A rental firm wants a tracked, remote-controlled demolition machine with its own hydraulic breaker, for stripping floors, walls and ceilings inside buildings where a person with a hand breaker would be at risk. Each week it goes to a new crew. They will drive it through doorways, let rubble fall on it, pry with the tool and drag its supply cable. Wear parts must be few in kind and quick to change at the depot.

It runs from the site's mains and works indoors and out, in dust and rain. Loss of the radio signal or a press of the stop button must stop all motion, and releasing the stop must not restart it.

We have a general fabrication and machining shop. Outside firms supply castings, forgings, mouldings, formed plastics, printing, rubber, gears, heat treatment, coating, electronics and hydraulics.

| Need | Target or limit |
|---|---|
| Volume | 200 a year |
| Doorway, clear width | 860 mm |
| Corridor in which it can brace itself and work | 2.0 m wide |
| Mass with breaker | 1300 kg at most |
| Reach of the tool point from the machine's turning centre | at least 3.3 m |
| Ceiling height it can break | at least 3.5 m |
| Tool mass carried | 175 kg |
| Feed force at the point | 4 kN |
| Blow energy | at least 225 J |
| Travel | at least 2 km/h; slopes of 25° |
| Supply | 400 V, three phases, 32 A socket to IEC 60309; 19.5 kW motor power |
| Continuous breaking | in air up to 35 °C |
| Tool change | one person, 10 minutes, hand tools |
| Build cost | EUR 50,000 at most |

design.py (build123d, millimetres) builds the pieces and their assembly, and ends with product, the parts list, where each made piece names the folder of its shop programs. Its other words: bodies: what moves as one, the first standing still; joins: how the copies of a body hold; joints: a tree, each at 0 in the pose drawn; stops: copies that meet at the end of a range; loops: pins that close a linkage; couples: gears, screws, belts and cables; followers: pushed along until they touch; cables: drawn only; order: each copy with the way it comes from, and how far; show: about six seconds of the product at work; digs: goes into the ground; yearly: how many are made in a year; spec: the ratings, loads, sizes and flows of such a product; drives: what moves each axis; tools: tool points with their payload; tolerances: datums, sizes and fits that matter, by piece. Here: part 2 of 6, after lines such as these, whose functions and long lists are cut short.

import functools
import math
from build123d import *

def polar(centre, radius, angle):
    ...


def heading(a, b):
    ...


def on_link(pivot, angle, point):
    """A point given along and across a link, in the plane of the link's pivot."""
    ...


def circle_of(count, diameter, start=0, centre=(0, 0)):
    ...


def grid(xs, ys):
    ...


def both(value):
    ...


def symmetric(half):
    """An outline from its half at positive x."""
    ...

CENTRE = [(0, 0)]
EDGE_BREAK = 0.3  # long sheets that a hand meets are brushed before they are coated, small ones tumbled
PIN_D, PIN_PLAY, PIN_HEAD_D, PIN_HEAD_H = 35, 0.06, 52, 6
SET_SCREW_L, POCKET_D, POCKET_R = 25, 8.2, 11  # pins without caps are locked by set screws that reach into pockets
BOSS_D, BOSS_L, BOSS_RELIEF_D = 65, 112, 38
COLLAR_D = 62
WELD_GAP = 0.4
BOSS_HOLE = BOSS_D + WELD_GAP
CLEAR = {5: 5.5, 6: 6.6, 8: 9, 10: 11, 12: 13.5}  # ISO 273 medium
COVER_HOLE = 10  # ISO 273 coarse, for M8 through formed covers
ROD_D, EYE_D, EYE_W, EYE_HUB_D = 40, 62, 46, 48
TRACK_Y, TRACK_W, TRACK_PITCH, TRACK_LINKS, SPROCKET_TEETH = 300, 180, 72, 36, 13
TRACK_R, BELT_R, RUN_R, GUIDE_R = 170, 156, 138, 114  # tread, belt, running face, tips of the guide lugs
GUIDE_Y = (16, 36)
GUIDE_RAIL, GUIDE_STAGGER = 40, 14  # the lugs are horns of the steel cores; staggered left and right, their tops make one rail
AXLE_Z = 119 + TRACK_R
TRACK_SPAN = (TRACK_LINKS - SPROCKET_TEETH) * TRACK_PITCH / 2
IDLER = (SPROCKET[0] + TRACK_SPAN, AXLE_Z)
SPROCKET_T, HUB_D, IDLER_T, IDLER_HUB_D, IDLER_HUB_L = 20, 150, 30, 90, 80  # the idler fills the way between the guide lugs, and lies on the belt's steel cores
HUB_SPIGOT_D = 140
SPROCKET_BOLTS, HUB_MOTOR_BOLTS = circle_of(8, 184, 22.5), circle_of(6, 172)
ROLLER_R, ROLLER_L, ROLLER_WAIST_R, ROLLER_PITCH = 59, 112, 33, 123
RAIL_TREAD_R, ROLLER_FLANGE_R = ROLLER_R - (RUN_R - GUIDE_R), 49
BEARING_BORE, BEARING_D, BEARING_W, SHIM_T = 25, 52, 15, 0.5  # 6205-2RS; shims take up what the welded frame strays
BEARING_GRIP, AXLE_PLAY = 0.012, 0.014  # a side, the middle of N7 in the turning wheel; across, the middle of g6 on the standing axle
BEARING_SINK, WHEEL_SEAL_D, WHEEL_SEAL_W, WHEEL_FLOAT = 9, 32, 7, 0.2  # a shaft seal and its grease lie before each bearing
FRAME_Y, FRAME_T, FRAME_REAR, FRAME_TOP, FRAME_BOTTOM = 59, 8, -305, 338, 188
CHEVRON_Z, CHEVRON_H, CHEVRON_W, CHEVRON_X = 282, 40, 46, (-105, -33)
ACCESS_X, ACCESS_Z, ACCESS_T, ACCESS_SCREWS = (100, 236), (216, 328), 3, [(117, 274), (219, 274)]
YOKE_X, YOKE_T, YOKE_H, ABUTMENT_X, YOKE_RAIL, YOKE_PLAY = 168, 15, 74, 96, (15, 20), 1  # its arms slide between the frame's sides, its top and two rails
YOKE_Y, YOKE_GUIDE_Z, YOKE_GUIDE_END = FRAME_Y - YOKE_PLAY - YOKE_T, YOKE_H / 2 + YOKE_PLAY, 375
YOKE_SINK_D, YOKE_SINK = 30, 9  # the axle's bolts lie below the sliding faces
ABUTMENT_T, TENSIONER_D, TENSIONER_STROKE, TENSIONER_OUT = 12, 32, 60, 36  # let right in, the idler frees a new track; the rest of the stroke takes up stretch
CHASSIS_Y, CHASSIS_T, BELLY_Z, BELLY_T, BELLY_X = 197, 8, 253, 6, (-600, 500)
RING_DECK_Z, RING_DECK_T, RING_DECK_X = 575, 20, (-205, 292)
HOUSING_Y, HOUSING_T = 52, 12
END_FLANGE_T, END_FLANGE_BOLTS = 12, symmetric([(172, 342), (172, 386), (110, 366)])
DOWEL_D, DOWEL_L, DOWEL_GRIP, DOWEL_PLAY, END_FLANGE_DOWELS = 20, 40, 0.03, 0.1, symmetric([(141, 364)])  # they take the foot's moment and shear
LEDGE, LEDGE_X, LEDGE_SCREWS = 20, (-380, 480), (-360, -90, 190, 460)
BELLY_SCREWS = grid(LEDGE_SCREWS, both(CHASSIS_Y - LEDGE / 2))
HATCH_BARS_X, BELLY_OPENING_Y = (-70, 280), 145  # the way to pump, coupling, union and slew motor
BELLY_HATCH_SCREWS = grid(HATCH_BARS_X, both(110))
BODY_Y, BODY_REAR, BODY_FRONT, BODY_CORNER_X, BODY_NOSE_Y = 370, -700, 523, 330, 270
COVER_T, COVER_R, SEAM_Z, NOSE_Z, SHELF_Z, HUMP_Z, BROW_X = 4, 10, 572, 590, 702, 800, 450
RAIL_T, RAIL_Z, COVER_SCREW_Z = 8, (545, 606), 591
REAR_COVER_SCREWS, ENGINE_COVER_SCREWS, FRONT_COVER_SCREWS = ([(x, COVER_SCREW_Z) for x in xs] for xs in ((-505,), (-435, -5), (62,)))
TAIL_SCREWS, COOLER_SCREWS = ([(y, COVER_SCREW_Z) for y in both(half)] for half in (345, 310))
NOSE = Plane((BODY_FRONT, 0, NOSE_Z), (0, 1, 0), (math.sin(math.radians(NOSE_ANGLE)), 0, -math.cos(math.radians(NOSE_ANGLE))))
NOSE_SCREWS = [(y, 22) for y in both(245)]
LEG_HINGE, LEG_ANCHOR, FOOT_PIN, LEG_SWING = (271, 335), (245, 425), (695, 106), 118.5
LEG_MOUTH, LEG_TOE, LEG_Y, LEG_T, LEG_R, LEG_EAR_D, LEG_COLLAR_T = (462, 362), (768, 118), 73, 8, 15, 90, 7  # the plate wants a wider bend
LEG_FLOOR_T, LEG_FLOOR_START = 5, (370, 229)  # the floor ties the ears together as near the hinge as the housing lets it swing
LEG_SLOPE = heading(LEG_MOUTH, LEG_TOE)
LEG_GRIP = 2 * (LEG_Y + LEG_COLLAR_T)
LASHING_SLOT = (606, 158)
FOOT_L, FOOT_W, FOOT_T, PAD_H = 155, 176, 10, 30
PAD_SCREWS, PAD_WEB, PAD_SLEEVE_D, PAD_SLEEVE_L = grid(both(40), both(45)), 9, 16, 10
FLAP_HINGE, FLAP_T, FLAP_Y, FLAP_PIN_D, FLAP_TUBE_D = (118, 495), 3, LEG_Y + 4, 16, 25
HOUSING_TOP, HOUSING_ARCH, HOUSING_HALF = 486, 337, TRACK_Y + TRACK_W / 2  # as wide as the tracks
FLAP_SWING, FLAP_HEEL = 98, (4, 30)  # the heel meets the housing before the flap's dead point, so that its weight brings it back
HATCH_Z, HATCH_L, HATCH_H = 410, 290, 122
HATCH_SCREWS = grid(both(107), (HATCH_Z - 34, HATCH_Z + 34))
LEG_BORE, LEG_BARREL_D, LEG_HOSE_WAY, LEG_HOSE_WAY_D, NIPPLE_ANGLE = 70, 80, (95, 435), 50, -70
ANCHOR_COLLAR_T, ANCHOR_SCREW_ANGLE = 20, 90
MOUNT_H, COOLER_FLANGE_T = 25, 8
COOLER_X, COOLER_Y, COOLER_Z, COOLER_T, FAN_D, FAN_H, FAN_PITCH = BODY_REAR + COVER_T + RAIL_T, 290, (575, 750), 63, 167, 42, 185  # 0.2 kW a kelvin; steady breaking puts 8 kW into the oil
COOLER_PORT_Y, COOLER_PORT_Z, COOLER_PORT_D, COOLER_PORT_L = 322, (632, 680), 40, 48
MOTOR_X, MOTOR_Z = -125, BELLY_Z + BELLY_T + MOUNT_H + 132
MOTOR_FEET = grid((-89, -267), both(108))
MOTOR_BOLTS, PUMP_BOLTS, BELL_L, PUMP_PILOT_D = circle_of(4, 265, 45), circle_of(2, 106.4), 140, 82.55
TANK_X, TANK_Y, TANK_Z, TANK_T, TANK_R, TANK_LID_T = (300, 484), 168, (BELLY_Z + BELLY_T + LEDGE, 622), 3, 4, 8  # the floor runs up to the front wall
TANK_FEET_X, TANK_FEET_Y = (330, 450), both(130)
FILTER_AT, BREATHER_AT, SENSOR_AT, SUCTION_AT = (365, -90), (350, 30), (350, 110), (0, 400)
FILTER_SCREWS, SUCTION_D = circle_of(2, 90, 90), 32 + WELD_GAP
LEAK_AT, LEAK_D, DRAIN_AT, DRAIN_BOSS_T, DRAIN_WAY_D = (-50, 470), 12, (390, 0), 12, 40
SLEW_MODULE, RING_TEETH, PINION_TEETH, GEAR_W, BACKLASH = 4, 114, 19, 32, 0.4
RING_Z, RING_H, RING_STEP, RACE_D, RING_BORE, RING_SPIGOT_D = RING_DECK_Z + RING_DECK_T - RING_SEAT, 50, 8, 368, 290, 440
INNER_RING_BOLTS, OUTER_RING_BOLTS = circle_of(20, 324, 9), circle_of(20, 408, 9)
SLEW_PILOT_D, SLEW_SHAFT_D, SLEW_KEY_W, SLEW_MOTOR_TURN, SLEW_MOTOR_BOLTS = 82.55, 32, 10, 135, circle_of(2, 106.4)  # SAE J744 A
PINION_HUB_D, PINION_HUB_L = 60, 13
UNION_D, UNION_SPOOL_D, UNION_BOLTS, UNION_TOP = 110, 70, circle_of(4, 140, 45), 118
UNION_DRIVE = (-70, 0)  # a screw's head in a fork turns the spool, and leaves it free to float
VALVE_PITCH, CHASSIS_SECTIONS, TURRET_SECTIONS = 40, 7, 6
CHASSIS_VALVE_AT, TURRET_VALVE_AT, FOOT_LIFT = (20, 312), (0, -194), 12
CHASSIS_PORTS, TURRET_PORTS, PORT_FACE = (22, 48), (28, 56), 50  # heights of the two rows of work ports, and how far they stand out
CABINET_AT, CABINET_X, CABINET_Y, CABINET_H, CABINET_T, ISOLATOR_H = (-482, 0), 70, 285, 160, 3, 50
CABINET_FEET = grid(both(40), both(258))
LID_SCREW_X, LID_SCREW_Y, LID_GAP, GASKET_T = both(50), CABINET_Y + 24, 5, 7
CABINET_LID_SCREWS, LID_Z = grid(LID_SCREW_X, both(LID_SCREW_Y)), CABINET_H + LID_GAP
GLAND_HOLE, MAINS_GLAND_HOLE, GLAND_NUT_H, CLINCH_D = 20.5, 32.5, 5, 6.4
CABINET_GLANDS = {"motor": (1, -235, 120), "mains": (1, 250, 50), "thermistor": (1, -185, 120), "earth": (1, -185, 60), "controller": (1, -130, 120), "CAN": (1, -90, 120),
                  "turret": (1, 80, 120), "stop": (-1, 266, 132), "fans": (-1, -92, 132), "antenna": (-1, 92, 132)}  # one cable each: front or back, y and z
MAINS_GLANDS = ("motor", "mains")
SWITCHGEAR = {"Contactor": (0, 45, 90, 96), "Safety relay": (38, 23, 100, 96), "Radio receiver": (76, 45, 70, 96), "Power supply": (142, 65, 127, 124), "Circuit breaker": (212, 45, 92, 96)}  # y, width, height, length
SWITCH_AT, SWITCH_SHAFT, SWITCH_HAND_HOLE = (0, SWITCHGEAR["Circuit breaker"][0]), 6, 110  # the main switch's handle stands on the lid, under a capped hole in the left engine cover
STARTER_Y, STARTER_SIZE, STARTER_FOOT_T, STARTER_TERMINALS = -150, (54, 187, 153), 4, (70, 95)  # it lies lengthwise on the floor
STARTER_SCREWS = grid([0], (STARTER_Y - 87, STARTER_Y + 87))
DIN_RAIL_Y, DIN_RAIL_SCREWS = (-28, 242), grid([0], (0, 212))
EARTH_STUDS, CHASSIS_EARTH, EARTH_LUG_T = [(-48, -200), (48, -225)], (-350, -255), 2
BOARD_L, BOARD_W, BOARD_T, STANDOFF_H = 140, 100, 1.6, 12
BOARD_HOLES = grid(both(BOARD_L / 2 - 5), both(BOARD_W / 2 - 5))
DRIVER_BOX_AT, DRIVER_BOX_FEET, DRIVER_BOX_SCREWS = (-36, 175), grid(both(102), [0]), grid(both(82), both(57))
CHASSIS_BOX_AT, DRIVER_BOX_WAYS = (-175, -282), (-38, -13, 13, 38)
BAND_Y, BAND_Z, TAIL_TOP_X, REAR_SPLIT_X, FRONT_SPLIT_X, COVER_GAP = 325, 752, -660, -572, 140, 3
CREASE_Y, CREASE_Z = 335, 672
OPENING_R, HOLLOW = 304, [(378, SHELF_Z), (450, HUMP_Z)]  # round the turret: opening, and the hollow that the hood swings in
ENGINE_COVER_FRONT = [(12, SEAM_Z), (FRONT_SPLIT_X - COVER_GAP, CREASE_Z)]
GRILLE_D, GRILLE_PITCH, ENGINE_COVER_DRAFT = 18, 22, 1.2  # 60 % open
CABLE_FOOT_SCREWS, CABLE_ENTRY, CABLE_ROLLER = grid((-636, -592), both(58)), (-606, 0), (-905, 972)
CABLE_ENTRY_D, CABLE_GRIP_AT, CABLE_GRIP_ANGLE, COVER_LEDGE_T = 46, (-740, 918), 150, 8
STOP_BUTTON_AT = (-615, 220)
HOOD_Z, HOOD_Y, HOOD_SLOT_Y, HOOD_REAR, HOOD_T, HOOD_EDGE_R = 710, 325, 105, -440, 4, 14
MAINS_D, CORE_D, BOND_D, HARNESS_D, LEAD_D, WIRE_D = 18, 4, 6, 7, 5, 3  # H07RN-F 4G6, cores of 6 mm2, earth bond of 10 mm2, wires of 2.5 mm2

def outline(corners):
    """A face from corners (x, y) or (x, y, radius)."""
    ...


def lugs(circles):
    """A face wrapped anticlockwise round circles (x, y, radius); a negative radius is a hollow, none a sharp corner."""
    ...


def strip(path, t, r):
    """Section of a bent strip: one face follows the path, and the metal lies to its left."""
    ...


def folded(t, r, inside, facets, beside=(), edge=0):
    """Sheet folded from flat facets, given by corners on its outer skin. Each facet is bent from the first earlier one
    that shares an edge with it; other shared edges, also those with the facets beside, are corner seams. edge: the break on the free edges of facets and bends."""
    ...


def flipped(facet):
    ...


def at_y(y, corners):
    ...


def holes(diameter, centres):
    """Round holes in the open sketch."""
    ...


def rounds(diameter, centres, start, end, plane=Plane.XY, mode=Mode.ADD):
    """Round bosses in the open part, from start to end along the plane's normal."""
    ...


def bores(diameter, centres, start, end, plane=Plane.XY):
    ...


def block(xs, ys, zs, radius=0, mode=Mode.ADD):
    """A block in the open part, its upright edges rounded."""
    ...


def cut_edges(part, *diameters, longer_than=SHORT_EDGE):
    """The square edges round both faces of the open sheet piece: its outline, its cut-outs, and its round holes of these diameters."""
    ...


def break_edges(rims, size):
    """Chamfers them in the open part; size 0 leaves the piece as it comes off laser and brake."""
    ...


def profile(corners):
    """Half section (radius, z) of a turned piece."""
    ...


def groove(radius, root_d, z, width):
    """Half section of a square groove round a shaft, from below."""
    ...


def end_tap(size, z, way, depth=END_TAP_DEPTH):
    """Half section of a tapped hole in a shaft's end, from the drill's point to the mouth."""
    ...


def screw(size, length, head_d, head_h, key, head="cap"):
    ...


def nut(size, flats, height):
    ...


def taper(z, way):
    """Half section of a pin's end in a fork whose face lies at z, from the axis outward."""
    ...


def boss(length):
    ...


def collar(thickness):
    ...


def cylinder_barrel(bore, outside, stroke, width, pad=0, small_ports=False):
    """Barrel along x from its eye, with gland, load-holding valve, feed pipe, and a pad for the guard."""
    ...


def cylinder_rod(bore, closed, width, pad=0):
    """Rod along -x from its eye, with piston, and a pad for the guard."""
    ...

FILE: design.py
def make_track_frame_top(edge=EDGE_BREAK):
    """Two horns run on beside the idler: they brace the frame's sides, and guide the yoke from above."""
    disc, hub = IDLER_T / 2 + 4, IDLER_HUB_L / 2 + 3
    half = [(FRAME_REAR, -FRAME_Y), (YOKE_GUIDE_END, -FRAME_Y), (YOKE_GUIDE_END, -hub, 4), (272, -hub, 20), (232, -disc, 20), (158, -disc, 12)]
    with BuildPart() as part:
        extrude(outline(half + flipped(half)[::-1]), FRAME_T)
        break_edges(cut_edges(part), edge)
    return part.part


def make_track_frame_end():
    inner, outer = CHASSIS_Y + CHASSIS_T, TRACK_Y + FRAME_Y + FRAME_T + 6
    with BuildPart() as part:
        with BuildSketch():
            add(outline([(inner, BELLY_Z), (inner + 22, FRAME_BOTTOM - 4, 5), (outer, FRAME_BOTTOM - 4, 5), (outer, FRAME_TOP + 8, 5), (inner, FRAME_TOP + 50)]))
        extrude(amount=5, both=True)
    return part.part


def make_track_beam():
    with BuildPart() as part:
        block(both(50), both(30), (0, TRACK_Y - FRAME_Y - FRAME_T - CHASSIS_Y - CHASSIS_T))
    return part.part


def make_track_skid():
    with BuildPart() as part:
        with BuildSketch():
            add(outline(symmetric([(45, FRAME_TOP - 3), (45, 390, 10), (95, 410, 5), (70, AXLE_Z + RUN_R - 1, 30)])))
        extrude(amount=SPROCKET_T)
    return part.part


def make_tensioner_abutment():
    with BuildPart() as part:
        block(both(FRAME_Y), (-YOKE_GUIDE_Z - YOKE_RAIL[1] - 12, YOKE_GUIDE_Z), (0, ABUTMENT_T))
        bores(TENSIONER_D + 0.4, CENTRE, 0, ABUTMENT_T)
    return part.part


def make_yoke_rail():
    with BuildPart() as part:
        block((ABUTMENT_X + ABUTMENT_T, YOKE_GUIDE_END), both(YOKE_RAIL[0] / 2), both(YOKE_RAIL[1] / 2))
    return part.part


def make_chevron_backing():
    with BuildPart() as part:
        block((-280, 65), (CHEVRON_Z - CHEVRON_H - 5, CHEVRON_Z + CHEVRON_H + 5), (0, 1.5), 5)
    return part.part


def make_access_cover():
    with BuildPart() as part:
        block(ACCESS_X, ACCESS_Z, (0, ACCESS_T), 8)
        bores(CLEAR[8], ACCESS_SCREWS, 0, ACCESS_T)
    return part.part


def make_hub_motor_case():
    with BuildPart() as part:
        revolve(profile([(0, -30), (HUB_SPIGOT_D / 2 - 2, -30), (HUB_SPIGOT_D / 2, -28), (HUB_SPIGOT_D / 2, 0), (100, 0), (100, 22), (HUB_D / 2, 22), (HUB_D / 2, 62), (45, 62), (45, 145), (0, 145)]), Axis.Z)
        bores(12, HUB_MOTOR_BOLTS, 0, 22)
    return part.part


def make_hub_motor_drum():
    r = HUB_D / 2
    with BuildPart() as part:
        revolve(profile([(0, 145.2), (45.04, 145.2), (45.04, 62.2), (r, 62.2), (r, 68), (104, 68), (104, 85), (r, 85), (r, 164), (r - 6, 170), (r - 12, 170), (r - 14, 167), (0, 167)]), Axis.Z)
        bores(10, SPROCKET_BOLTS, 68, 85)
        rounds(16, circle_of(2, 84, 20), 167, 171)
        block(both(24), both(14), (167, 168), 2)
    return part.part


def make_sprocket():
    tooth = [(RUN_R - 1, -17, 4), (BELT_R, -8, 4), (BELT_R, 8, 4), (RUN_R - 1, 17, 4)]
    with BuildPart() as part:
        with BuildSketch():
            add(outline([(*on_link((0, 0), 180 + 360 * k / SPROCKET_TEETH, p), p[2]) for k in range(SPROCKET_TEETH) for p in tooth]))
            holes(HUB_D + 0.4, CENTRE)
            holes(CLEAR[10], SPROCKET_BOLTS)
        extrude(amount=SPROCKET_T)
    return part.part


def track_station(links):
    """So many links on from the rearmost point of the track, with x pointing outward."""
    r = SPROCKET_TEETH * TRACK_PITCH / (2 * math.pi)
    lap, s = divmod(links * TRACK_PITCH + math.pi * r / 2, math.pi * r + TRACK_SPAN)
    place = Rot(0, 0, 90 + math.degrees(s / r)) if s < math.pi * r else Pos(s - math.pi * r, 0) * Rot(0, 0, 270)
    return Pos(TRACK_SPAN, 0) * Rot(0, 0, 180) * place if lap % 2 else place


def make_rubber_track():
    tread = Solid.extrude(outline([(BELT_R - 5, -21), (TRACK_R, -13), (TRACK_R, 13), (BELT_R - 5, 21)]), (0, 0, TRACK_W / 2 - 15))
    rail, stagger = GUIDE_RAIL / 2, GUIDE_STAGGER / TRACK_PITCH
    guide = Solid.extrude(outline([(RUN_R + 2, -rail - 3), (GUIDE_R, -rail), (GUIDE_R, rail), (RUN_R + 2, rail + 3)]), (0, 0, GUIDE_Y[1] - GUIDE_Y[0]))
    window = Solid.make_box(40, 40, 24, Plane((RUN_R - 10, -20, -12)))
    with BuildPart() as part:
        with BuildSketch(Plane.XY.offset(-TRACK_W / 2)):
            with Locations((TRACK_SPAN / 2, 0)):
                SlotCenterToCenter(TRACK_SPAN, 2 * BELT_R)
                SlotCenterToCenter(TRACK_SPAN, 2 * RUN_R, mode=Mode.SUBTRACT)
        extrude(amount=TRACK_W)
        add([track_station(k) * window for k in range(TRACK_LINKS)], mode=Mode.SUBTRACT)
        add([track_station(k + shift) * Pos(0, 0, z) * lug for k in range(TRACK_LINKS)
             for lug, shift, z in ((tread, 0.25, 15), (tread, 0.75, -TRACK_W / 2), (guide, 0.5 + stagger, GUIDE_Y[0]), (guide, 0.5 - stagger, -GUIDE_Y[1]))])
    return part.part


def wheel(length, rim):
    """A wheel on two 6205 bearings; rim is its outer section from the middle to one end."""
    r, end = BEARING_D / 2 - BEARING_GRIP, length / 2
    half = [*rim, (r + 0.6, end), (r, end - 0.6), (r, end - BEARING_W - BEARING_SINK), (r - 3.5, end - BEARING_W - BEARING_SINK)]
    with BuildPart() as part:
        revolve(profile(half + flipped(half)[::-1]), Axis.Z)
    return part.part


def make_wide_roller():
    """Its two treads straddle the guide lugs, and run on the belt's unbroken rubber."""
    return wheel(ROLLER_L, [(ROLLER_WAIST_R, GUIDE_Y[1] + 2), (ROLLER_R, GUIDE_Y[1] + 2), (ROLLER_R, ROLLER_L / 2 - 2), (ROLLER_R - 2, ROLLER_L / 2)])


def make_narrow_roller():
    """Its shoulders run on the belt's steel rails; the flange only guides between them, clear of the rubber and its sprocket holes."""
    return wheel(ROLLER_L, [(ROLLER_FLANGE_R, GUIDE_Y[0] - 3), (ROLLER_FLANGE_R - 2, GUIDE_Y[0] - 1), (RAIL_TREAD_R, GUIDE_Y[0] - 1), (RAIL_TREAD_R, ROLLER_L / 2 - 1), (RAIL_TREAD_R - 1, ROLLER_L / 2)])


def make_idler_hub():
    return wheel(IDLER_HUB_L, [(IDLER_HUB_D / 2, IDLER_HUB_L / 2 - 1), (IDLER_HUB_D / 2 - 1, IDLER_HUB_L / 2)])


def make_idler_disc():
    with BuildPart() as part:
        with BuildSketch():
            Circle(RUN_R)
            holes(IDLER_HUB_D + WELD_GAP, CENTRE)
            holes(56, circle_of(6, 180))
        extrude(amount=IDLER_T / 2)  # two lie side by side
    return part.part


def axle(half_length, wheel_length):
    r, shoulder = (BEARING_BORE - AXLE_PLAY) / 2, wheel_length / 2 - BEARING_W - BEARING_SINK - WHEEL_FLOAT
    half = [(15, shoulder), (r, shoulder), (r, half_length - 1), (r - 0.6, half_length), *end_tap(12, half_length, -1)[::-1]]
    with BuildPart() as part:
        revolve(profile(half + flipped(half)[::-1]), Axis.Z)
    return part.part


def make_roller_axle():
    return axle(FRAME_Y - SHIM_T, ROLLER_L)


def make_idler_axle():
    return axle(YOKE_Y - SHIM_T, IDLER_HUB_L)


def ring(outside, inside, height):
    with BuildPart() as part:
        with BuildSketch():
            Circle(outside / 2)
            holes(inside, CENTRE)
        extrude(amount=height)
    return part.part


def make_axle_shim():
    return ring(30, 13, SHIM_T)


def make_seal_sleeve():
    """The seal runs on it, and it takes the wheel's side thrust to the frame."""
    r, bore, length = WHEEL_SEAL_D / 2, BEARING_BORE / 2, FRAME_Y - SHIM_T - ROLLER_L / 2 + BEARING_SINK - WHEEL_FLOAT
    with BuildPart() as part:
        revolve(profile([(bore, 0), (r - 0.3, 0), (r, 0.3), (r, length - 1.5), (r - 0.6, length), (bore, length)]), Axis.Z)
    return part.part


def make_wheel_seal():
    return ring(BEARING_D, WHEEL_SEAL_D, WHEEL_SEAL_W)


def make_bearing_inner_ring():
    return ring(33.6, BEARING_BORE, BEARING_W)


def make_bearing_outer_ring():
    return ring(BEARING_D, 33.8, BEARING_W)


def make_yoke_arm():
    with BuildPart() as part:
        with BuildSketch():
            add(outline([(YOKE_X + 15 - IDLER[0], -YOKE_H / 2), (35, -YOKE_H / 2, 12), (35, YOKE_H / 2, 12), (YOKE_X + 15 - IDLER[0], YOKE_H / 2)]))
            holes(CLEAR[12], CENTRE)
        extrude(amount=YOKE_T)
        bores(YOKE_SINK_D, CENTRE, YOKE_T - YOKE_SINK, YOKE_T)
    return part.part


def make_yoke_back():
    with BuildPart() as part:
        block(both(YOKE_Y + YOKE_T / 2), both(YOKE_H / 2), (0, 15))  # the step keeps the weld off the sliding faces
        bores(20.4, CENTRE, 0, 15)
    return part.part


def make_track_tensioner():
    length, r, floor = YOKE_X - ABUTMENT_X - ABUTMENT_T, TENSIONER_D / 2, -TENSIONER_STROKE - 20
    with BuildPart() as part:
        revolve(profile([(0, floor), (r - 2, floor), (r, floor + 2), (r, 0), (27, 0), (27, 10), (11, 10), (11, 10 + TENSIONER_OUT), (r, 10 + TENSIONER_OUT), (r, length),
                         (10, length), (10, length + 13), (9, length + 14), (0, length + 14)]), Axis.Z)
        rounds(8, [(0, length - 7)], *both(30), Plane.YZ)
    return part.part


def cylinder_lengths(base, eye, pivot, swing):
    """Shortest and longest distance between a cylinder's pins while the eye swings about the pivot."""
    return sorted(math.dist(base, polar(pivot, math.dist(pivot, eye), heading(pivot, eye) + a)) for a in swing)


LEG_LENGTHS = cylinder_lengths(LEG_ANCHOR, FOOT_PIN, LEG_HINGE, (0, LEG_SWING))


def housing_plate(outer, edge):
    stop_x, stop_z = on_link(FLAP_HINGE, FLAP_SWING, FLAP_HEEL)
    with BuildPart() as part:
        with BuildSketch():
            add(outline(symmetric([(60, HOUSING_ARCH, 120), (285, 282, 42), (HOUSING_HALF, 345, 15), (HOUSING_HALF, 401, 15), (298, 482, 30), (146, 474, 6), (134, 514, 12), (102, 514, 12),
                                   (stop_x + 8, stop_z, 3), (stop_x - 10, stop_z, 4), (stop_x - 20, HOUSING_TOP, 6)])))
            holes(BOSS_HOLE, symmetric([LEG_HINGE]))
            holes(PIN_D, symmetric([LEG_ANCHOR]))
            holes(FLAP_TUBE_D + WELD_GAP, symmetric([FLAP_HINGE]))
            if outer:
                with Locations((0, HATCH_Z)):
                    RectangleRounded(180, 96, 20, mode=Mode.SUBTRACT)
                holes(8, HATCH_SCREWS)
            else:
                holes(DOWEL_D + DOWEL_PLAY, END_FLANGE_DOWELS)
                holes(12, END_FLANGE_BOLTS)
                holes(LEG_HOSE_WAY_D, symmetric([LEG_HOSE_WAY]))  # hose ways
        extrude(amount=HOUSING_T)
        mouths = [rim for rim in cut_edges(part, PIN_D) if outer and rim.is_closed and rim.arc_center.Z > HOUSING_T / 2]  # the anchor pins' holes are countersunk outside
        break_edges(cut_edges(part, LEG_HOSE_WAY_D) + mouths, edge)
    return part.part


def make_housing_outer_plate(edge=EDGE_BREAK):
    return housing_plate(True, edge)


def make_housing_inner_plate(edge=EDGE_BREAK):
    return housing_plate(False, edge)


def make_housing_floor(edge=EDGE_BREAK):
    with BuildPart() as part:
        extrude(strip(symmetric([(-232, 301), (-60, HOUSING_ARCH + 5)]), 6, 14), 2 * HOUSING_Y)
        break_edges(cut_edges(part), edge)
    return part.part


def make_housing_roof():
    with BuildPart() as part:
        block(both(86), both(HOUSING_Y), (0, 6))
    return part.part


def make_leg_boss():
    with BuildPart() as part:
        add(boss(2 * (HOUSING_Y + HOUSING_T) + 1))
        bores(8, CENTRE, 0, BOSS_D, Plane.XZ)  # for a grease nipple
    return part.part


def make_flap_tube():
    return ring(FLAP_TUBE_D, FLAP_PIN_D + 1, 2 * LEG_Y)


def make_flap_pin():
    r, end = (FLAP_PIN_D + 0.6) / 2, FLAP_Y - FLAP_T
    half = [(r, end - 1), (r - 0.6, end), *end_tap(8, end, -1, 20)[::-1]]
    with BuildPart() as part:
        revolve(profile(half + flipped(half)[::-1]), Axis.Z)
    return part.part


def hatch(perforated):
    with BuildPart() as part:
        with BuildSketch():
            with Locations((0, HATCH_Z)):
                RectangleRounded(HATCH_L, HATCH_H, 50)
                if perforated:
                    with GridLocations(18, 18, 10, 5):
                        Circle(6, mode=Mode.SUBTRACT)
            holes(CLEAR[8], HATCH_SCREWS)
        extrude(amount=COVER_T)
    return part.part


def make_front_hatch():
    return hatch(False)


def make_rear_hatch():
    return hatch(True)


def make_right_leg_half(edge=EDGE_BREAK):  # the channel is too deep for the brake: two halves, their seam ground flush
    sole, bend = PAD_H + FOOT_T, LEG_R + LEG_T + 1
    side = at_y(-LEG_Y, [LEG_MOUTH, LEG_TOE, polar(LEG_TOE, bend, LEG_SLOPE - 90), (772, sole), (650, sole), (630, 78, 20), polar(LEG_HINGE, LEG_EAR_D / 2 - 0.2, 240),
                         polar(LEG_HINGE, LEG_EAR_D / 2 - 0.2, 60), (335, 350, 20), (385, 345, 8), (398, 360, 8), polar(LEG_MOUTH, bend, LEG_SLOPE - 90)])
    with BuildPart() as part:
        add(folded(LEG_T, LEG_R, (FOOT_PIN[0], 0, FOOT_PIN[1]), [side[:2] + at_y(0, [LEG_TOE, LEG_MOUTH]), side]))
        rounds(LEG_EAR_D, [LEG_HINGE], LEG_Y, LEG_Y - LEG_T, Plane.XZ)
        with BuildSketch(Plane.XZ):
            with Locations(LEG_HINGE, FOOT_PIN):
                Circle(PIN_D / 2)
            SlotArc(Edge.make_three_point_arc(*(polar(LASHING_SLOT, 17, a) for a in (-20, 90, 200))), 9)
        extrude(amount=LEG_Y, both=True, mode=Mode.SUBTRACT)
        break_edges(cut_edges(part), edge)
    return part.part


def make_left_leg_half(edge=EDGE_BREAK):
    return mirrored(make_right_leg_half(edge))


def make_leg_floor():
    with BuildPart() as part:
        extrude(strip([LEG_FLOOR_START, (632, 79), (653, PAD_H + FOOT_T)], LEG_FLOOR_T, 10), 2 * (LEG_Y - LEG_T))
    return part.part


def make_foot_plate():
    with BuildPart() as part:
        with BuildSketch():
            RectangleRounded(FOOT_L, FOOT_W, 18)
            holes(10, PAD_SCREWS)
        extrude(amount=FOOT_T)
    return part.part

def make_foot_pad():
    with BuildPart() as part:
        with BuildSketch():
            RectangleRounded(FOOT_L, FOOT_W, 18)
        extrude(amount=PAD_H, taper=3)
        chamfer(part.edges().group_by(Axis.Z)[-1], 6)
        bores(PAD_SLEEVE_D + 0.5, PAD_SCREWS, 0, PAD_H)
        with Locations(*[(*p, PAD_WEB) for p in PAD_SCREWS]):
            Cone(15, 17, PAD_H, align=(Align.CENTER, Align.CENTER, Align.MIN), mode=Mode.SUBTRACT)
        with BuildSketch():  # cored from above for an even cure
            with Locations((0, 0), *grid([0], both(52)), *grid(both(46), [0])):
                Circle(13)
        extrude(amount=PAD_H - 14, taper=3, mode=Mode.SUBTRACT)
    return part.part


def make_pad_sleeve():
    """The bolt clamps through it, and its flange squeezes the pad by 1."""
    r, bore = PAD_SLEEVE_D / 2, CLEAR[10] / 2
    with BuildPart() as part:
        revolve(profile([(bore, 0), (r - 0.5, 0), (r, 0.5), (r, PAD_WEB - 1), (14, PAD_WEB - 1), (14, PAD_SLEEVE_L), (bore, PAD_SLEEVE_L)]), Axis.Z)
    return part.part


def make_pin_collar():
    return collar(LEG_COLLAR_T)


def make_leg_flap(edge=EDGE_BREAK):
    seat = polar(LEG_MOUTH, FLAP_T + 0.02, LEG_SLOPE + 90)
    heel, knee, tip, mitre = on_link(FLAP_HINGE, 0, FLAP_HEEL), polar(seat, -208, LEG_SLOPE), polar(seat, 20, LEG_SLOPE), (284, 450)
    upper = at_y(-FLAP_Y, [heel, knee, mitre, (235, 462, 30), (190, 440, 20), (FLAP_HINGE[0] - 16, 480, 10), (FLAP_HINGE[0] - 16, 508, 6)])
    lower = at_y(-FLAP_Y, [knee, tip, (*polar(tip, 24, LEG_SLOPE - 90), 4), (440, 362, 10), (310, 385, 15), mitre])
    with BuildPart() as part:
        add(folded(FLAP_T, 6, (LEG_HINGE[0], 0, LEG_HINGE[1]), [*(f[:2] + flipped(f[:2])[::-1] for f in (upper, lower)), upper, flipped(upper), lower, flipped(lower)]))
        bores(CLEAR[8], [FLAP_HINGE], *both(FLAP_Y), Plane.XZ)
        break_edges(cut_edges(part), edge)
    return part.part


def make_leg_pin():
    """A cap at each end lets it be drawn out on the side away from the track."""
    half = taper(LEG_GRIP / 2, -1)[::-1]
    with BuildPart() as part:
        revolve(profile(half + flipped(half)[::-1]), Axis.Z)
    return part.part


def make_anchor_pin():
    r, end = (PIN_D - PIN_PLAY) / 2, HOUSING_Y + HOUSING_T
    with BuildPart() as part:
        revolve(profile([(0, -end), (r - 1, -end), (r, 1 - end), (r, end - 1), (r - 1, end), *end_tap(12, end, -1, 14)[::-1]]), Axis.Z)  # the thread takes a puller
        bores(POCKET_D, grid([0], both(HOUSING_Y - ANCHOR_COLLAR_T / 2)), POCKET_R, PIN_D, Plane.YZ)
    return part.part


def make_anchor_collar():
    with BuildPart() as part:
        add(collar(ANCHOR_COLLAR_T))
        bores(8, [(0, ANCHOR_COLLAR_T / 2)], 0, COLLAR_D, Plane.YZ)
    return part.part


def make_set_screw_m8():
    with BuildPart() as part:
        rounds(8, CENTRE, -SET_SCREW_L, 0)
        with BuildSketch():
            RegularPolygon(2, 6, major_radius=False)
        extrude(amount=-4.7, mode=Mode.SUBTRACT)
    return part.part


def make_leg_cylinder_barrel():
    with BuildPart() as part:
        add(cylinder_barrel(LEG_BORE, LEG_BARREL_D, LEG_LENGTHS[1] - LEG_LENGTHS[0], 2 * (LEG_Y - LEG_T) - 1, small_ports=True))
        bores(8, CENTRE, -EYE_D / 2, 0, Plane.YZ)
    return part.part


def make_leg_cylinder_rod():
    return cylinder_rod(LEG_BORE, LEG_LENGTHS[0], 2 * (HOUSING_Y - ANCHOR_COLLAR_T) - 1)


def valve_feet(sections):
    return grid(both((sections + 2) * VALVE_PITCH / 2 + 12), both(25))


def make_belly_plate(edge=EDGE_BREAK):
    y = CHASSIS_Y - 1
    half = [(BELLY_X[0], 30 - y, 5), (LEDGE_X[0] - 10, 30 - y, 5), (LEDGE_X[0] - 10, -y, 5), (BELLY_X[1], -y, 5)]
    with BuildPart() as part:
        with BuildSketch():
            add(outline(half + flipped(half)[::-1]))
            holes(CLEAR[10], BELLY_SCREWS + [(MOTOR_X + x, y) for x, y in MOTOR_FEET] + grid(TANK_FEET_X, TANK_FEET_Y))
            holes(DRAIN_WAY_D, [DRAIN_AT])
            holes(CLEAR[10], BELLY_HATCH_SCREWS)
            with Locations((sum(HATCH_BARS_X) / 2, 0)):
                RectangleRounded(HATCH_BARS_X[1] - HATCH_BARS_X[0] - LEDGE - 10, 2 * BELLY_OPENING_Y, 25, mode=Mode.SUBTRACT)
        extrude(amount=BELLY_T)
        break_edges(cut_edges(part, DRAIN_WAY_D), edge)
    return part.part


def make_hatch_bar():
    with BuildPart() as part:
        block(both(LEDGE / 2), both(CHASSIS_Y - LEDGE - 7), (0, LEDGE))
        bores(10, [(0, y) for _, y in BELLY_HATCH_SCREWS[:2]], 0, LEDGE)
    return part.part


def make_belly_hatch(edge=EDGE_BREAK):
    with BuildPart() as part:
        block((HATCH_BARS_X[0] - 18, HATCH_BARS_X[1] + 18), both(BELLY_OPENING_Y + 15), (0, COVER_T), 12)
        bores(CLEAR[10], BELLY_HATCH_SCREWS, 0, COVER_T)
        break_edges(cut_edges(part), edge)
    return part.part


def bobbin(diameter, height, size, depth):
    with BuildPart() as part:
        revolve(profile([(0, 0), (diameter / 2, 0), (diameter / 2, 3), (diameter / 2 - 3, height / 2), (diameter / 2, height - 3), (diameter / 2, height), (0, height)]), Axis.Z)
        bores(size, CENTRE, 0, depth[0])
        bores(size, CENTRE, height - depth[1], height)
    return part.part


def make_motor_mount():
    return bobbin(50, MOUNT_H, 10, (11, 11))


def make_cabinet_isolator():
    with BuildPart() as part:
        add(bobbin(50, ISOLATOR_H, 8, (1, 16)))
        rounds(8, CENTRE, -8, 1)
    return part.part


def make_motor_stator():
    with BuildPart() as part:
        revolve(outline([(4, 20), (4, 115), (0, 115), (0, 150), (-14, 150), (-14, 95), (-40, 112), (-350, 112), (-350, 128), (-420, 128, 20), (-440, 90), (-440, 0), (-400, 0), (-400, 20), (-330, 20), (-330, 63), (-60, 63), (-60, 20)]), Axis.X)
        with BuildSketch(Plane.YZ.offset(-70)):
            with PolarLocations(119, 17, -30, 255):
                Rectangle(18, 4)
        extrude(amount=-275)
        for y in both(100):
            block((-290, -66), (y - 28, y + 28), (-132, -122), 6)
            block((-290, -66), (0.78 * y - 6, 0.78 * y + 6), (-124, -72))
        block((-235, -125), both(55), (108, 175), 8)
        bores(CLEAR[10] + 1, MOTOR_FEET, -132, -122)
        bores(14.5, MOTOR_BOLTS, -14, 0, Plane.YZ)
    return part.part


def make_motor_rotor():
    with BuildPart() as part:
        revolve(outline([(-399.8, 0), (-399.8, 19.97), (-329.8, 19.97), (-329.8, 62.5), (-60.2, 62.5), (-60.2, 19.97), (6, 19.97), (6, 19), (79, 19), (80, 18), (80, 0)]), Axis.X)
        block((12, 76), both(5), (14, 22), 4)
    return part.part


def make_shaft_coupling():
    with BuildPart() as part:
        revolve(outline([(6, 19), (6, 33), (60, 33), (60, 40), (104, 40), (104, 30), (132, 30), (132, 9.505), (82, 9.505), (82, 19)]), Axis.X)
        block((6, 82), both(5), (0, 22.3), mode=Mode.SUBTRACT)
        block((82, 132), both(2.4), (0, 11.8), mode=Mode.SUBTRACT)
    return part.part


def make_bell_housing():
    with BuildPart() as part:
        revolve(outline([(0, 115.03), (0, 150), (16, 150), (16, 118), (BELL_L, 70), (BELL_L, PUMP_PILOT_D / 2 + 0.02), (BELL_L - 22, PUMP_PILOT_D / 2 + 0.02), (BELL_L - 22, 70), (6, 113), (6, 115.03)]), Axis.X)
        bores(12, MOTOR_BOLTS, 0, 16, Plane.YZ)
        bores(10, PUMP_BOLTS, BELL_L - 22, BELL_L, Plane.YZ)
    return part.part


def make_pump_case():
    with BuildPart() as part:
        extrude(Plane.YZ * lugs([(-53.2, 0, 13), (0, 0, 48), (53.2, 0, 13), (0, 0, 48)]), 16)
        rounds(PUMP_PILOT_D, CENTRE, -6, 60, Plane.YZ)
        block((55, 185), both(44), (-58, 58), 14)
        block((95, 180), both(25), (58, 95), 4)
        rounds(20, symmetric([(12, 78)]), 70, 95, Plane.YZ)
        bores(19.1, CENTRE, -6, 150, Plane.YZ)
        bores(CLEAR[10], PUMP_BOLTS, 0, 16, Plane.YZ)
    return part.part


def make_pump_shaft():
    with BuildPart() as part:
        rounds(19.05, CENTRE, -45, 149.8, Plane.YZ)
        block((-42, -12), both(2.4), (6, 11.6), 2)
    return part.part


def make_tank_shell():
    with BuildPart() as part:
        extrude(Plane.XZ * strip([(TANK_X[0], TANK_Z[1]), (TANK_X[0], TANK_Z[0]), (TANK_X[1], TANK_Z[0])], TANK_T, TANK_R), TANK_Y - TANK_T, both=True)
        fillet(part.edges().filter_by(Axis.Z).group_by(Axis.X)[-1], TANK_R)
        bores(SUCTION_D, [SUCTION_AT], TANK_X[0], TANK_X[0] + TANK_T, Plane.YZ)
        bores(LEAK_D + WELD_GAP, [LEAK_AT], TANK_X[0], TANK_X[0] + TANK_T, Plane.YZ)
        bores(24, [DRAIN_AT], TANK_Z[0], TANK_Z[0] + TANK_T)
    return part.part


def make_tank_wrap():
    half = [(TANK_X[0] - 4, -TANK_Y), (TANK_X[1] + TANK_T, -TANK_Y)]
    with BuildPart() as part:
        extrude(strip(half + flipped(half)[::-1], TANK_T, TANK_R), TANK_Z[1] - TANK_Z[0])
    return part.part


def make_tank_lid():
    with BuildPart() as part:
        block((TANK_X[0] - 4, TANK_X[1] + TANK_T), both(TANK_Y), (0, TANK_LID_T), 6)
        bores(66, [FILTER_AT], 0, TANK_LID_T)
        bores(8, [on_link(FILTER_AT, 0, p) for p in FILTER_SCREWS], 0, TANK_LID_T)
        bores(20, [BREATHER_AT, SENSOR_AT], 0, TANK_LID_T)
    return part.part


def make_tank_foot():
    with BuildPart() as part:
        block(both(LEDGE / 2), both(TANK_Y - 15), (0, LEDGE))
        bores(10, grid([0], TANK_FEET_Y), 0, LEDGE)
    return part.part


def make_suction_stub():
    return ring(SUCTION_D - WELD_GAP, SUCTION_D - WELD_GAP - 6, 40)


def make_leak_oil_stub():
    return ring(LEAK_D, LEAK_D - 3, 40)


def make_drain_boss():
    return ring(42, 20, DRAIN_BOSS_T)


def make_drain_plug():
    return screw(20, 14, 25, 4, 10)


def make_return_filter():
    with BuildPart() as part:
        extrude(lugs([(0, -45, 11), (0, 0, 40), (0, 45, 11), (0, 0, 40)]), 10)
        revolve(profile([(0, -190), (32, -190, 8), (32, 42), (35, 42), (35, 54, 4), (0, 54)]), Axis.Z)
        bores(CLEAR[8], FILTER_SCREWS, 0, 10)
    return part.part


def fitting(diameter, height, probe=0):
    """A part that screws into an M20 x 1.5 port."""
    with BuildPart() as part:
        with BuildSketch():
            RegularPolygon(12, 6, major_radius=False)
        extrude(amount=6)
        revolve(profile([(0, -8), (10, -8), (10, 8), (diameter / 2, 8), (diameter / 2, height, 3), (0, height)]), Axis.Z)
        if probe:
            rounds(12, CENTRE, -probe, 0)
    return part.part


def make_filler_breather():
    return fitting(46, 48)


def make_oil_sensor():
    return fitting(26, 30, 160)


def make_oil_cooler():
    fans, guard, r = grid((-FAN_PITCH, 0, FAN_PITCH), [sum(COOLER_Z) / 2]), COOLER_T + FAN_H, COOLER_PORT_D / 2
    with BuildPart() as part:
        block(both(COOLER_Y), COOLER_Z, (0, COOLER_T), 4)
        block(both(COOLER_PORT_Y + r + 2), (COOLER_PORT_Z[0] - r - 2, COOLER_PORT_Z[1] + r + 2), (0, COOLER_T), 4)
        rounds(COOLER_PORT_D, [*grid([COOLER_PORT_Y], COOLER_PORT_Z), (-COOLER_PORT_Y, COOLER_PORT_Z[1])], COOLER_T, COOLER_T + COOLER_PORT_L)
        block(both(COOLER_SCREWS[1][0] + 15), (COVER_SCREW_Z - 14, COVER_SCREW_Z + 14), (0, COOLER_FLANGE_T), 4)
        rounds(FAN_D, fans, COOLER_T, guard)
        bores(FAN_D - 10, fans, COOLER_T + 3, guard)
        rounds(60, fans, COOLER_T, guard)
        with BuildSketch(Plane.XY.offset(COOLER_T + 14)), Locations(*fans), PolarLocations(50, 7):
            Rectangle(48, 22)
        extrude(amount=12)
        with BuildSketch(Plane.XY.offset(guard)), Locations(*fans):
            for radius in range(72, 30, -9):
                Circle(radius)
                Circle(radius - 2, mode=Mode.SUBTRACT)
            for turn in (45, 135):
                Rectangle(FAN_D - 4, 8, rotation=turn)
        extrude(amount=-3)
        bores(CLEAR[8], COOLER_SCREWS, 0, COOLER_FLANGE_T)
    return part.part


def valve_block(sections, ports, lift=0):
    half = (sections + 2) * VALVE_PITCH / 2
    middles = [(k - (sections - 1) / 2) * VALVE_PITCH for k in range(sections)]
    with BuildPart() as part:
        block(both(half + 24), both(38), (0, 8), 4)
        rounds(20, valve_feet(sections), -lift, 8)
        block(both(half), both(36), (8, 70), 3)
        for x in middles:
            block((x - 18, x + 18), both(42), (10, 82), 2)
        rounds(30, grid(middles, both(21)), 82, 124)
        rounds(18, grid(middles, ports), 0, PORT_FACE, Plane.XZ)
        bores(CLEAR[8], valve_feet(sections), -lift, 8)
    return part.part


def make_chassis_valve_block():
    return valve_block(CHASSIS_SECTIONS, CHASSIS_PORTS)


def make_turret_valve_block():
    return valve_block(TURRET_SECTIONS, TURRET_PORTS, FOOT_LIFT)


def gear(teeth):
    """Involute spur teeth of 20 degrees, the first on +x."""
    pitch = SLEW_MODULE * teeth / 2
    base, root, tip = pitch * math.cos(math.radians(20)), pitch - 1.25 * SLEW_MODULE, pitch + SLEW_MODULE
    involute = lambda r: math.sqrt((r / base) ** 2 - 1) - math.acos(base / r)
    half = lambda r: math.degrees((math.pi * SLEW_MODULE / 2 - BACKLASH) / (2 * pitch) + involute(pitch) - involute(max(r, base)))
    foot, flare, edges = max(base, root), 1.4 if base > root else 1, []
    for k in range(teeth):
        at = lambda r, side, turn=k: Vector(*polar((0, 0), r, 360 * turn / teeth + side * half(r)))
        for side in (-1, 1):
            edges.append(Edge.make_three_point_arc(at(foot, side), at(foot + 0.45 * (tip - foot), side), at(tip, side)))
            edges += [Edge.make_three_point_arc(at(root, side * flare), at((root + foot) / 2, side * 1.05), at(foot, side))] if foot > root else []
        edges += [Edge.make_three_point_arc(at(tip, -1), at(tip, 0), at(tip, 1)), Edge.make_line(at(root, flare), at(root, -flare, k + 1))]
    return Face(Wire(edges))


def make_slew_ring_inner():
    r, mid = RACE_D / 2, (RING_H + RING_STEP) / 2
    with BuildPart() as part:
        revolve(profile([(RING_BORE / 2, 0), (r, 0), (r, mid - 8), (r + 8, mid), (r, mid + 8), (r, RING_H), (RING_BORE / 2, RING_H)]), Axis.Z)
        bores(CLEAR[12], INNER_RING_BOLTS, 0, RING_H)
        bores(20, INNER_RING_BOLTS, RING_H - 14, RING_H)
    return part.part


def make_slew_ring_gear():
    r, mid = RACE_D / 2 + 0.1, (RING_H - RING_STEP) / 2
    with BuildPart() as part:
        extrude(gear(RING_TEETH), GEAR_W, dir=(0, 0, 1))
        rounds(RING_SPIGOT_D, CENTRE, GEAR_W, RING_H)
        revolve(profile([(0, 0), (r, 0), (r, mid - 8), (r + 8, mid), (r, mid + 8), (r, RING_H), (0, RING_H)]), Axis.Z, mode=Mode.SUBTRACT)
        bores(12, OUTER_RING_BOLTS, RING_H - 24, RING_H)
    return part.part


def make_slew_pinion():
    with BuildPart() as part:
        extrude(gear(PINION_TEETH), GEAR_W, dir=(0, 0, 1))
        rounds(PINION_HUB_D, CENTRE, -PINION_HUB_L, 0)
        bores(SLEW_SHAFT_D, CENTRE, -PINION_HUB_L, GEAR_W)
        block((0, SLEW_SHAFT_D / 2 + 3.3), both(SLEW_KEY_W / 2), (-PINION_HUB_L, GEAR_W), mode=Mode.SUBTRACT)  # keyway DIN 6885
    return part.part


def make_slew_motor_case():
    with BuildPart() as part:
        extrude(lugs([(*SLEW_MOTOR_BOLTS[1], 14), (0, 0, 48), (*SLEW_MOTOR_BOLTS[0], 14), (0, 0, 48)]), -18)
        revolve(profile([(0, -215), (46, -215, 6), (46, -120), (42, -120), (42, 0), (SLEW_PILOT_D / 2, 0), (SLEW_PILOT_D / 2, 8), (0, 8)]), Axis.Z)
        bores(40.06, CENTRE, -90, 8)
        bores(12, SLEW_MOTOR_BOLTS, -18, 0)
    return part.part


def make_slew_motor_shaft():
    with BuildPart() as part:
        rounds(40, CENTRE, RING_DECK_Z - RING_Z - RING_STEP - 89.8, -PINION_HUB_L)
        rounds(SLEW_SHAFT_D - 0.03, CENTRE, -PINION_HUB_L, GEAR_W - 1)
        block((10, SLEW_SHAFT_D / 2 + 3), both(SLEW_KEY_W / 2 - 0.02), (2 - PINION_HUB_L, GEAR_W - 3))
        bores(12, CENTRE, GEAR_W - 24, GEAR_W)
    return part.part


def make_rotary_union_housing():
    r, bore = UNION_D / 2, UNION_SPOOL_D / 2 + 0.03
    with BuildPart() as part:
        revolve(profile([(0, -62), (r, -62), (r, 0), (82, 0), (82, 8), (r, 8), (r, 46), (bore, 46), *groove(bore, UNION_SPOOL_D + 10.2, -40, 8.4)[::-1], (bore, -50), (0, -50)]), Axis.Z)
        bores(CLEAR[10], UNION_BOLTS, 0, 8)
    return part.part


def make_rotary_union_spool():
    with BuildPart() as part:
        rounds(UNION_SPOOL_D, CENTRE, -49.8, UNION_TOP)
        rounds(UNION_SPOOL_D + 10, CENTRE, -44, -36)
        block((UNION_DRIVE[0] - 14, 45), both(20), (46.2, 55), 6)
        block((UNION_DRIVE[0] - 30, UNION_DRIVE[0] + 12), both(8.5), (46, 55), 8, Mode.SUBTRACT)
    return part.part


def make_cabinet_tray():
    half = [(-CABINET_Y - 32, CABINET_H - CABINET_T), (-CABINET_Y, CABINET_H - CABINET_T), (-CABINET_Y, 0)]
    with BuildPart() as part:
        extrude(Plane.YZ * strip(symmetric(half), CABINET_T, 4), CABINET_X - CABINET_T, both=True)
        bores(CLEAR[8], CABINET_FEET, 0, CABINET_T)
        bores(CLINCH_D, DIN_RAIL_SCREWS + EARTH_STUDS + STARTER_SCREWS, 0, CABINET_T)
        bores(CLEAR[6], CABINET_LID_SCREWS, CABINET_H - CABINET_T, CABINET_H)
    return part.part


def cabinet_wall(facing):
    with BuildPart() as part:
        block(both(CABINET_Y + 18), (-4, CABINET_H), (0, CABINET_T), 3)
        for name, (wall, *centre) in CABINET_GLANDS.items():
            if wall == facing:
                bores(MAINS_GLAND_HOLE if name in MAINS_GLANDS else GLAND_HOLE, [centre], 0, CABINET_T)
    return part.part


def make_cabinet_front():
    return cabinet_wall(1)


def make_cabinet_back():
    return cabinet_wall(-1)


def make_cabinet_lid():
    with BuildPart() as part:
        extrude(Plane.XZ * strip(symmetric([(-CABINET_X - 6, -17), (-CABINET_X - 6, 0)]), CABINET_T, 3), CABINET_Y + 32, both=True)
        bores(CLEAR[5] + 0.5, CABINET_LID_SCREWS, 0, CABINET_T)
        bores(GLAND_HOLE, [SWITCH_AT], 0, CABINET_T)
    return part.part


def make_lid_gasket():
    with BuildPart() as part:
        block(both(CABINET_X + 3), both(CABINET_Y + 15), (0, GASKET_T), 3)
        block(both(CABINET_X - 6), both(CABINET_Y + 6), (0, GASKET_T), 2, Mode.SUBTRACT)
    return part.part


def make_lid_block():
    with BuildPart() as part:
        block(both(65), both(7.5), (0, LID_GAP), 2)
        bores(5, grid(LID_SCREW_X, [0]), 0, LID_GAP)
    return part.part


def make_clinch_nut_m5():
    with BuildPart() as part:
        revolve(profile([(2.5, -0.9), (CLINCH_D / 2, -0.9), (CLINCH_D / 2, 0), (4.35, 0), (4.35, 2), (2.5, 2)]), Axis.Z)
    return part.part


def make_gland_lock_nut():
    return nut(20, 24, GLAND_NUT_H)


def make_cable_gland():
    with BuildPart() as part:
        add(fitting(23, 20))
        bores(9, CENTRE, -8, 20)
    return part.part


def make_mains_gland():
    with BuildPart() as part:
        add(nut(MAINS_D, 36, 6))
        revolve(profile([(0, -9), (16, -9), (16, 6), (17, 6), (17, 30, 3), (0, 30)]), Axis.Z)
        bores(MAINS_D + 1, CENTRE, -9, 30)
    return part.part


def make_mains_gland_nut():
    return nut(32, 36, GLAND_NUT_H)


def make_din_rail():
    with BuildPart() as part:
        extrude(Plane.XZ.offset(-DIN_RAIL_Y[1]) * strip(symmetric([(-17.5, 6.5), (-13.5, 6.5), (-13.5, 0)]), 1, 0.5), DIN_RAIL_Y[1] - DIN_RAIL_Y[0])
        bores(CLEAR[5], DIN_RAIL_SCREWS, 0, 1)
    return part.part


def rail_device(name):
    _, width, height, length = SWITCHGEAR[name]
    claw = [(17.6, 7.5), (17.6, 6.4), (17, 6.4), (18.5, 2), (length / 2, 2), (length / 2, 0.65 * height), (28, 0.65 * height), (28, height, 2)]
    with BuildPart() as part:
        extrude(Plane.XZ * outline(symmetric(claw)), width / 2, both=True)
    return part.part


def make_circuit_breaker():
    with BuildPart() as part:
        add(rail_device("Circuit breaker"))
        block(*[both(SWITCH_SHAFT / 2)] * 2, (SWITCHGEAR["Circuit breaker"][2], LID_Z + 8))
    return part.part


def make_main_switch_handle():
    with BuildPart() as part:
        block(both(33), both(33), (0, 10), 6)
        revolve(profile([(0, -10), (10, -10), (10, 10), (29, 10), (27, 24, 3), (0, 24)]), Axis.Z)
        block(both(7), (-26, 38), (22, 48), 5)
        bores(8, grid((-12, 6, 24), [36]), *both(7), Plane.YZ)  # for padlocks
        block(*[both(SWITCH_SHAFT / 2 + 0.1)] * 2, (-10, 14), mode=Mode.SUBTRACT)
    return part.part


def make_hand_hole_cap():
    r = SWITCH_HAND_HOLE / 2
    with BuildPart() as part:
        revolve(profile([(0, 0), (r - 3, 0), (r - 3, -HOOD_T - 4), (r - 1, -HOOD_T - 4), (r + 1.5, -HOOD_T), (r, -HOOD_T), (r, 0), (r + 6, 0), (r + 6, 3, 2), (0, 3)]), Axis.Z)
        block((-r - 24, -r), both(12), (1, 3), 6)
    return part.part


def make_contactor():
    return rail_device("Contactor")


def make_soft_starter():
    (width, length, height), (reach, shoulder) = STARTER_SIZE, STARTER_TERMINALS
    with BuildPart() as part:
        for half, top in ((length / 2, STARTER_FOOT_T), (reach + 10, shoulder), (reach - 14, height)):
            block(both(width / 2), (STARTER_Y - half, STARTER_Y + half), (0, top), 2)
        bores(CLEAR[5], STARTER_SCREWS, 0, STARTER_FOOT_T)
    return part.part


def make_power_supply():
    return rail_device("Power supply")


def make_safety_relay():
    return rail_device("Safety relay")


def make_radio_receiver():
    return rail_device("Radio receiver")


def make_earth_lug():
    with BuildPart() as part:
        extrude(lugs([(0, 0, 6), (0, 15, 5)]), EARTH_LUG_T)
        rounds(9, [(0, 15)], EARTH_LUG_T, 14)
        bores(CLEAR[5], CENTRE, 0, EARTH_LUG_T)
    return part.part


def make_valve_controller_board():
    with BuildPart() as part:
        with BuildSketch():
            Rectangle(BOARD_L, BOARD_W)
            holes(3.2, BOARD_HOLES)
        extrude(amount=BOARD_T)
    return part.part


def make_controller_box():
    with BuildPart() as part:
        block(both(90), both(65), (0, 47), 8)
        block(both(114), both(16), (0, 8), 6)
        rounds(20, DRIVER_BOX_FEET, -FOOT_LIFT, 0)
        block(both(87), both(62), (3, 47), 5, Mode.SUBTRACT)
        rounds(12, DRIVER_BOX_SCREWS, 3, 47)
        rounds(7, BOARD_HOLES, 3, STANDOFF_H)
        bores(3, BOARD_HOLES, 4, STANDOFF_H)
        bores(5, DRIVER_BOX_SCREWS, 33, 47)
        bores(CLEAR[8], DRIVER_BOX_FEET, -FOOT_LIFT, 8)
        bores(9, grid(DRIVER_BOX_WAYS, [35]), *both(90), Plane.YZ)  # membrane grommets, pierced by one lead each
    return part.part


def make_controller_box_lid():
    with BuildPart() as part:
        block(both(90), both(65), (0, 3), 8)
        bores(CLEAR[5], DRIVER_BOX_SCREWS, 0, 3)
    return part.part


def make_front_cover(edge=EDGE_BREAK):
    slant = (BODY_Y - BODY_NOSE_Y) / (BODY_FRONT - BODY_CORNER_X)
    split, corner = (FRONT_SPLIT_X, -CREASE_Y, SHELF_Z), (BODY_CORNER_X + (BODY_Y - CREASE_Y) / slant, -CREASE_Y, SHELF_Z)
    brow, nose = (BROW_X, slant * (BROW_X - BODY_CORNER_X) - BODY_Y, SHELF_Z), (BODY_FRONT, -BODY_NOSE_Y, NOSE_Z)
    side = knee, foot, _, crease = at_y(-BODY_Y, [(BODY_CORNER_X, CREASE_Z), (BODY_CORNER_X, SEAM_Z), *[(x + COVER_GAP, z) for x, z in ENGINE_COVER_FRONT]])
    cheek, band, top, slope = [corner, brow, nose, foot, knee], [split, corner, knee, crease], [split, corner, brow], [brow, nose]
    with BuildPart() as part:
        add(folded(COVER_T, COVER_R, (200, 0, SEAM_Z), [top + flipped(top)[::-1], slope + flipped(slope)[::-1], band, flipped(band), side, flipped(side), cheek, flipped(cheek)], edge=edge))
        bores(2 * OPENING_R, CENTRE, SHELF_Z - COVER_T, SHELF_Z)
        bores(COVER_HOLE, FRONT_COVER_SCREWS, *both(BODY_Y), Plane.XZ)
        bores(COVER_HOLE, NOSE_SCREWS, -COVER_T - 1, 1, NOSE)
        break_edges(cut_edges(part, longer_than=COVER_T), edge)
    return part.part


def rear_facets():
    """The arch over the cooler (top, bands, sides), and the panel that closes it."""
    low, knee, top = (BODY_REAR, -BODY_Y, SEAM_Z), (BODY_REAR, -BODY_Y, BAND_Z), (TAIL_TOP_X, -BAND_Y, HUMP_Z)
    front_knee, front_top = (REAR_SPLIT_X, -BODY_Y, BAND_Z), (REAR_SPLIT_X, -BAND_Y, HUMP_Z)
    side = [low, knee, front_knee, *at_y(-BODY_Y, [(REAR_SPLIT_X, 718), (-484, 706, 6), (-491, 664, 6), (-538, 656), (-457, SEAM_Z)])]
    band, whole = [knee, top, front_top, front_knee], lambda half: half + flipped(half)[::-1]
    return [whole([top, front_top]), band, flipped(band), side, flipped(side)], [whole([low, knee]), whole([knee, top])]


def rear_cover_edges(part, mate_facets):
    """The cut edges of arch or grille, less the root of the corner weld between the two, which stays square."""
    mate = folded(COVER_T, COVER_R, (-600, 0, SEAM_Z), *mate_facets)
    return [rim for rim in cut_edges(part, GRILLE_D) if rim.is_closed or mate.distance_to(rim @ 0.5) > WELD_GAP]


def make_rear_cover_arch(edge=EDGE_BREAK):
    grille = [(-652 + GRILLE_PITCH * (k + row % 2 / 2), 612 + 19 * row) for row, count in enumerate((6, 6, 5, 4, 4, 3, 3)) for k in range(count)]
    with BuildPart() as part:
        add(folded(COVER_T, COVER_R, (-600, 0, SEAM_Z), *rear_facets()))
        bores(GRILLE_D, grille, *both(BODY_Y), Plane.XZ)
        bores(COVER_HOLE, REAR_COVER_SCREWS, *both(BODY_Y), Plane.XZ)
        for diameter, centres in ((CLEAR[8], CABLE_FOOT_SCREWS), (CABLE_ENTRY_D + 6, [CABLE_ENTRY]), (22.5, [STOP_BUTTON_AT])):
            bores(diameter, centres, HUMP_Z - COVER_T, HUMP_Z)
        break_edges(rear_cover_edges(part, rear_facets()[::-1]), edge)
    return part.part


def make_rear_grille(edge=EDGE_BREAK):
    grille = [(GRILLE_PITCH * (k - (count - 1) / 2), 614 + 19 * row) for row, count in enumerate((27, 28, 27, 28, 27, 28, 27)) for k in range(count)]
    with BuildPart() as part:
        add(folded(COVER_T, COVER_R, (-600, 0, SEAM_Z), *rear_facets()[::-1]))
        bores(GRILLE_D, grille, BODY_REAR, BODY_REAR + COVER_T, Plane.YZ)
        bores(COVER_HOLE, TAIL_SCREWS + COOLER_SCREWS, BODY_REAR, BODY_REAR + COVER_T, Plane.YZ)
        break_edges(rear_cover_edges(part, rear_facets()), edge)
    return part.part

def make_cover_ledge():
    """Under the arch: it takes the cable arm's screws, and the engine cover lies on its front edge."""
    with BuildPart() as part:
        block((-650, REAR_SPLIT_X + 24), (44, 195), (0, COVER_LEDGE_T), 6)
        bores(8, [p for p in CABLE_FOOT_SCREWS if p[1] > 0], 0, COVER_LEDGE_T)
    return part.part


def facet_plane(a, b, c, wall):
    """The plane through three corners, facing up, set in by the wall."""
    normal = (Vector(b) - Vector(a)).cross(Vector(c) - Vector(a)).normalized()
    return Plane(a, z_dir=normal if normal.Z > 0 else -normal).offset(-wall)
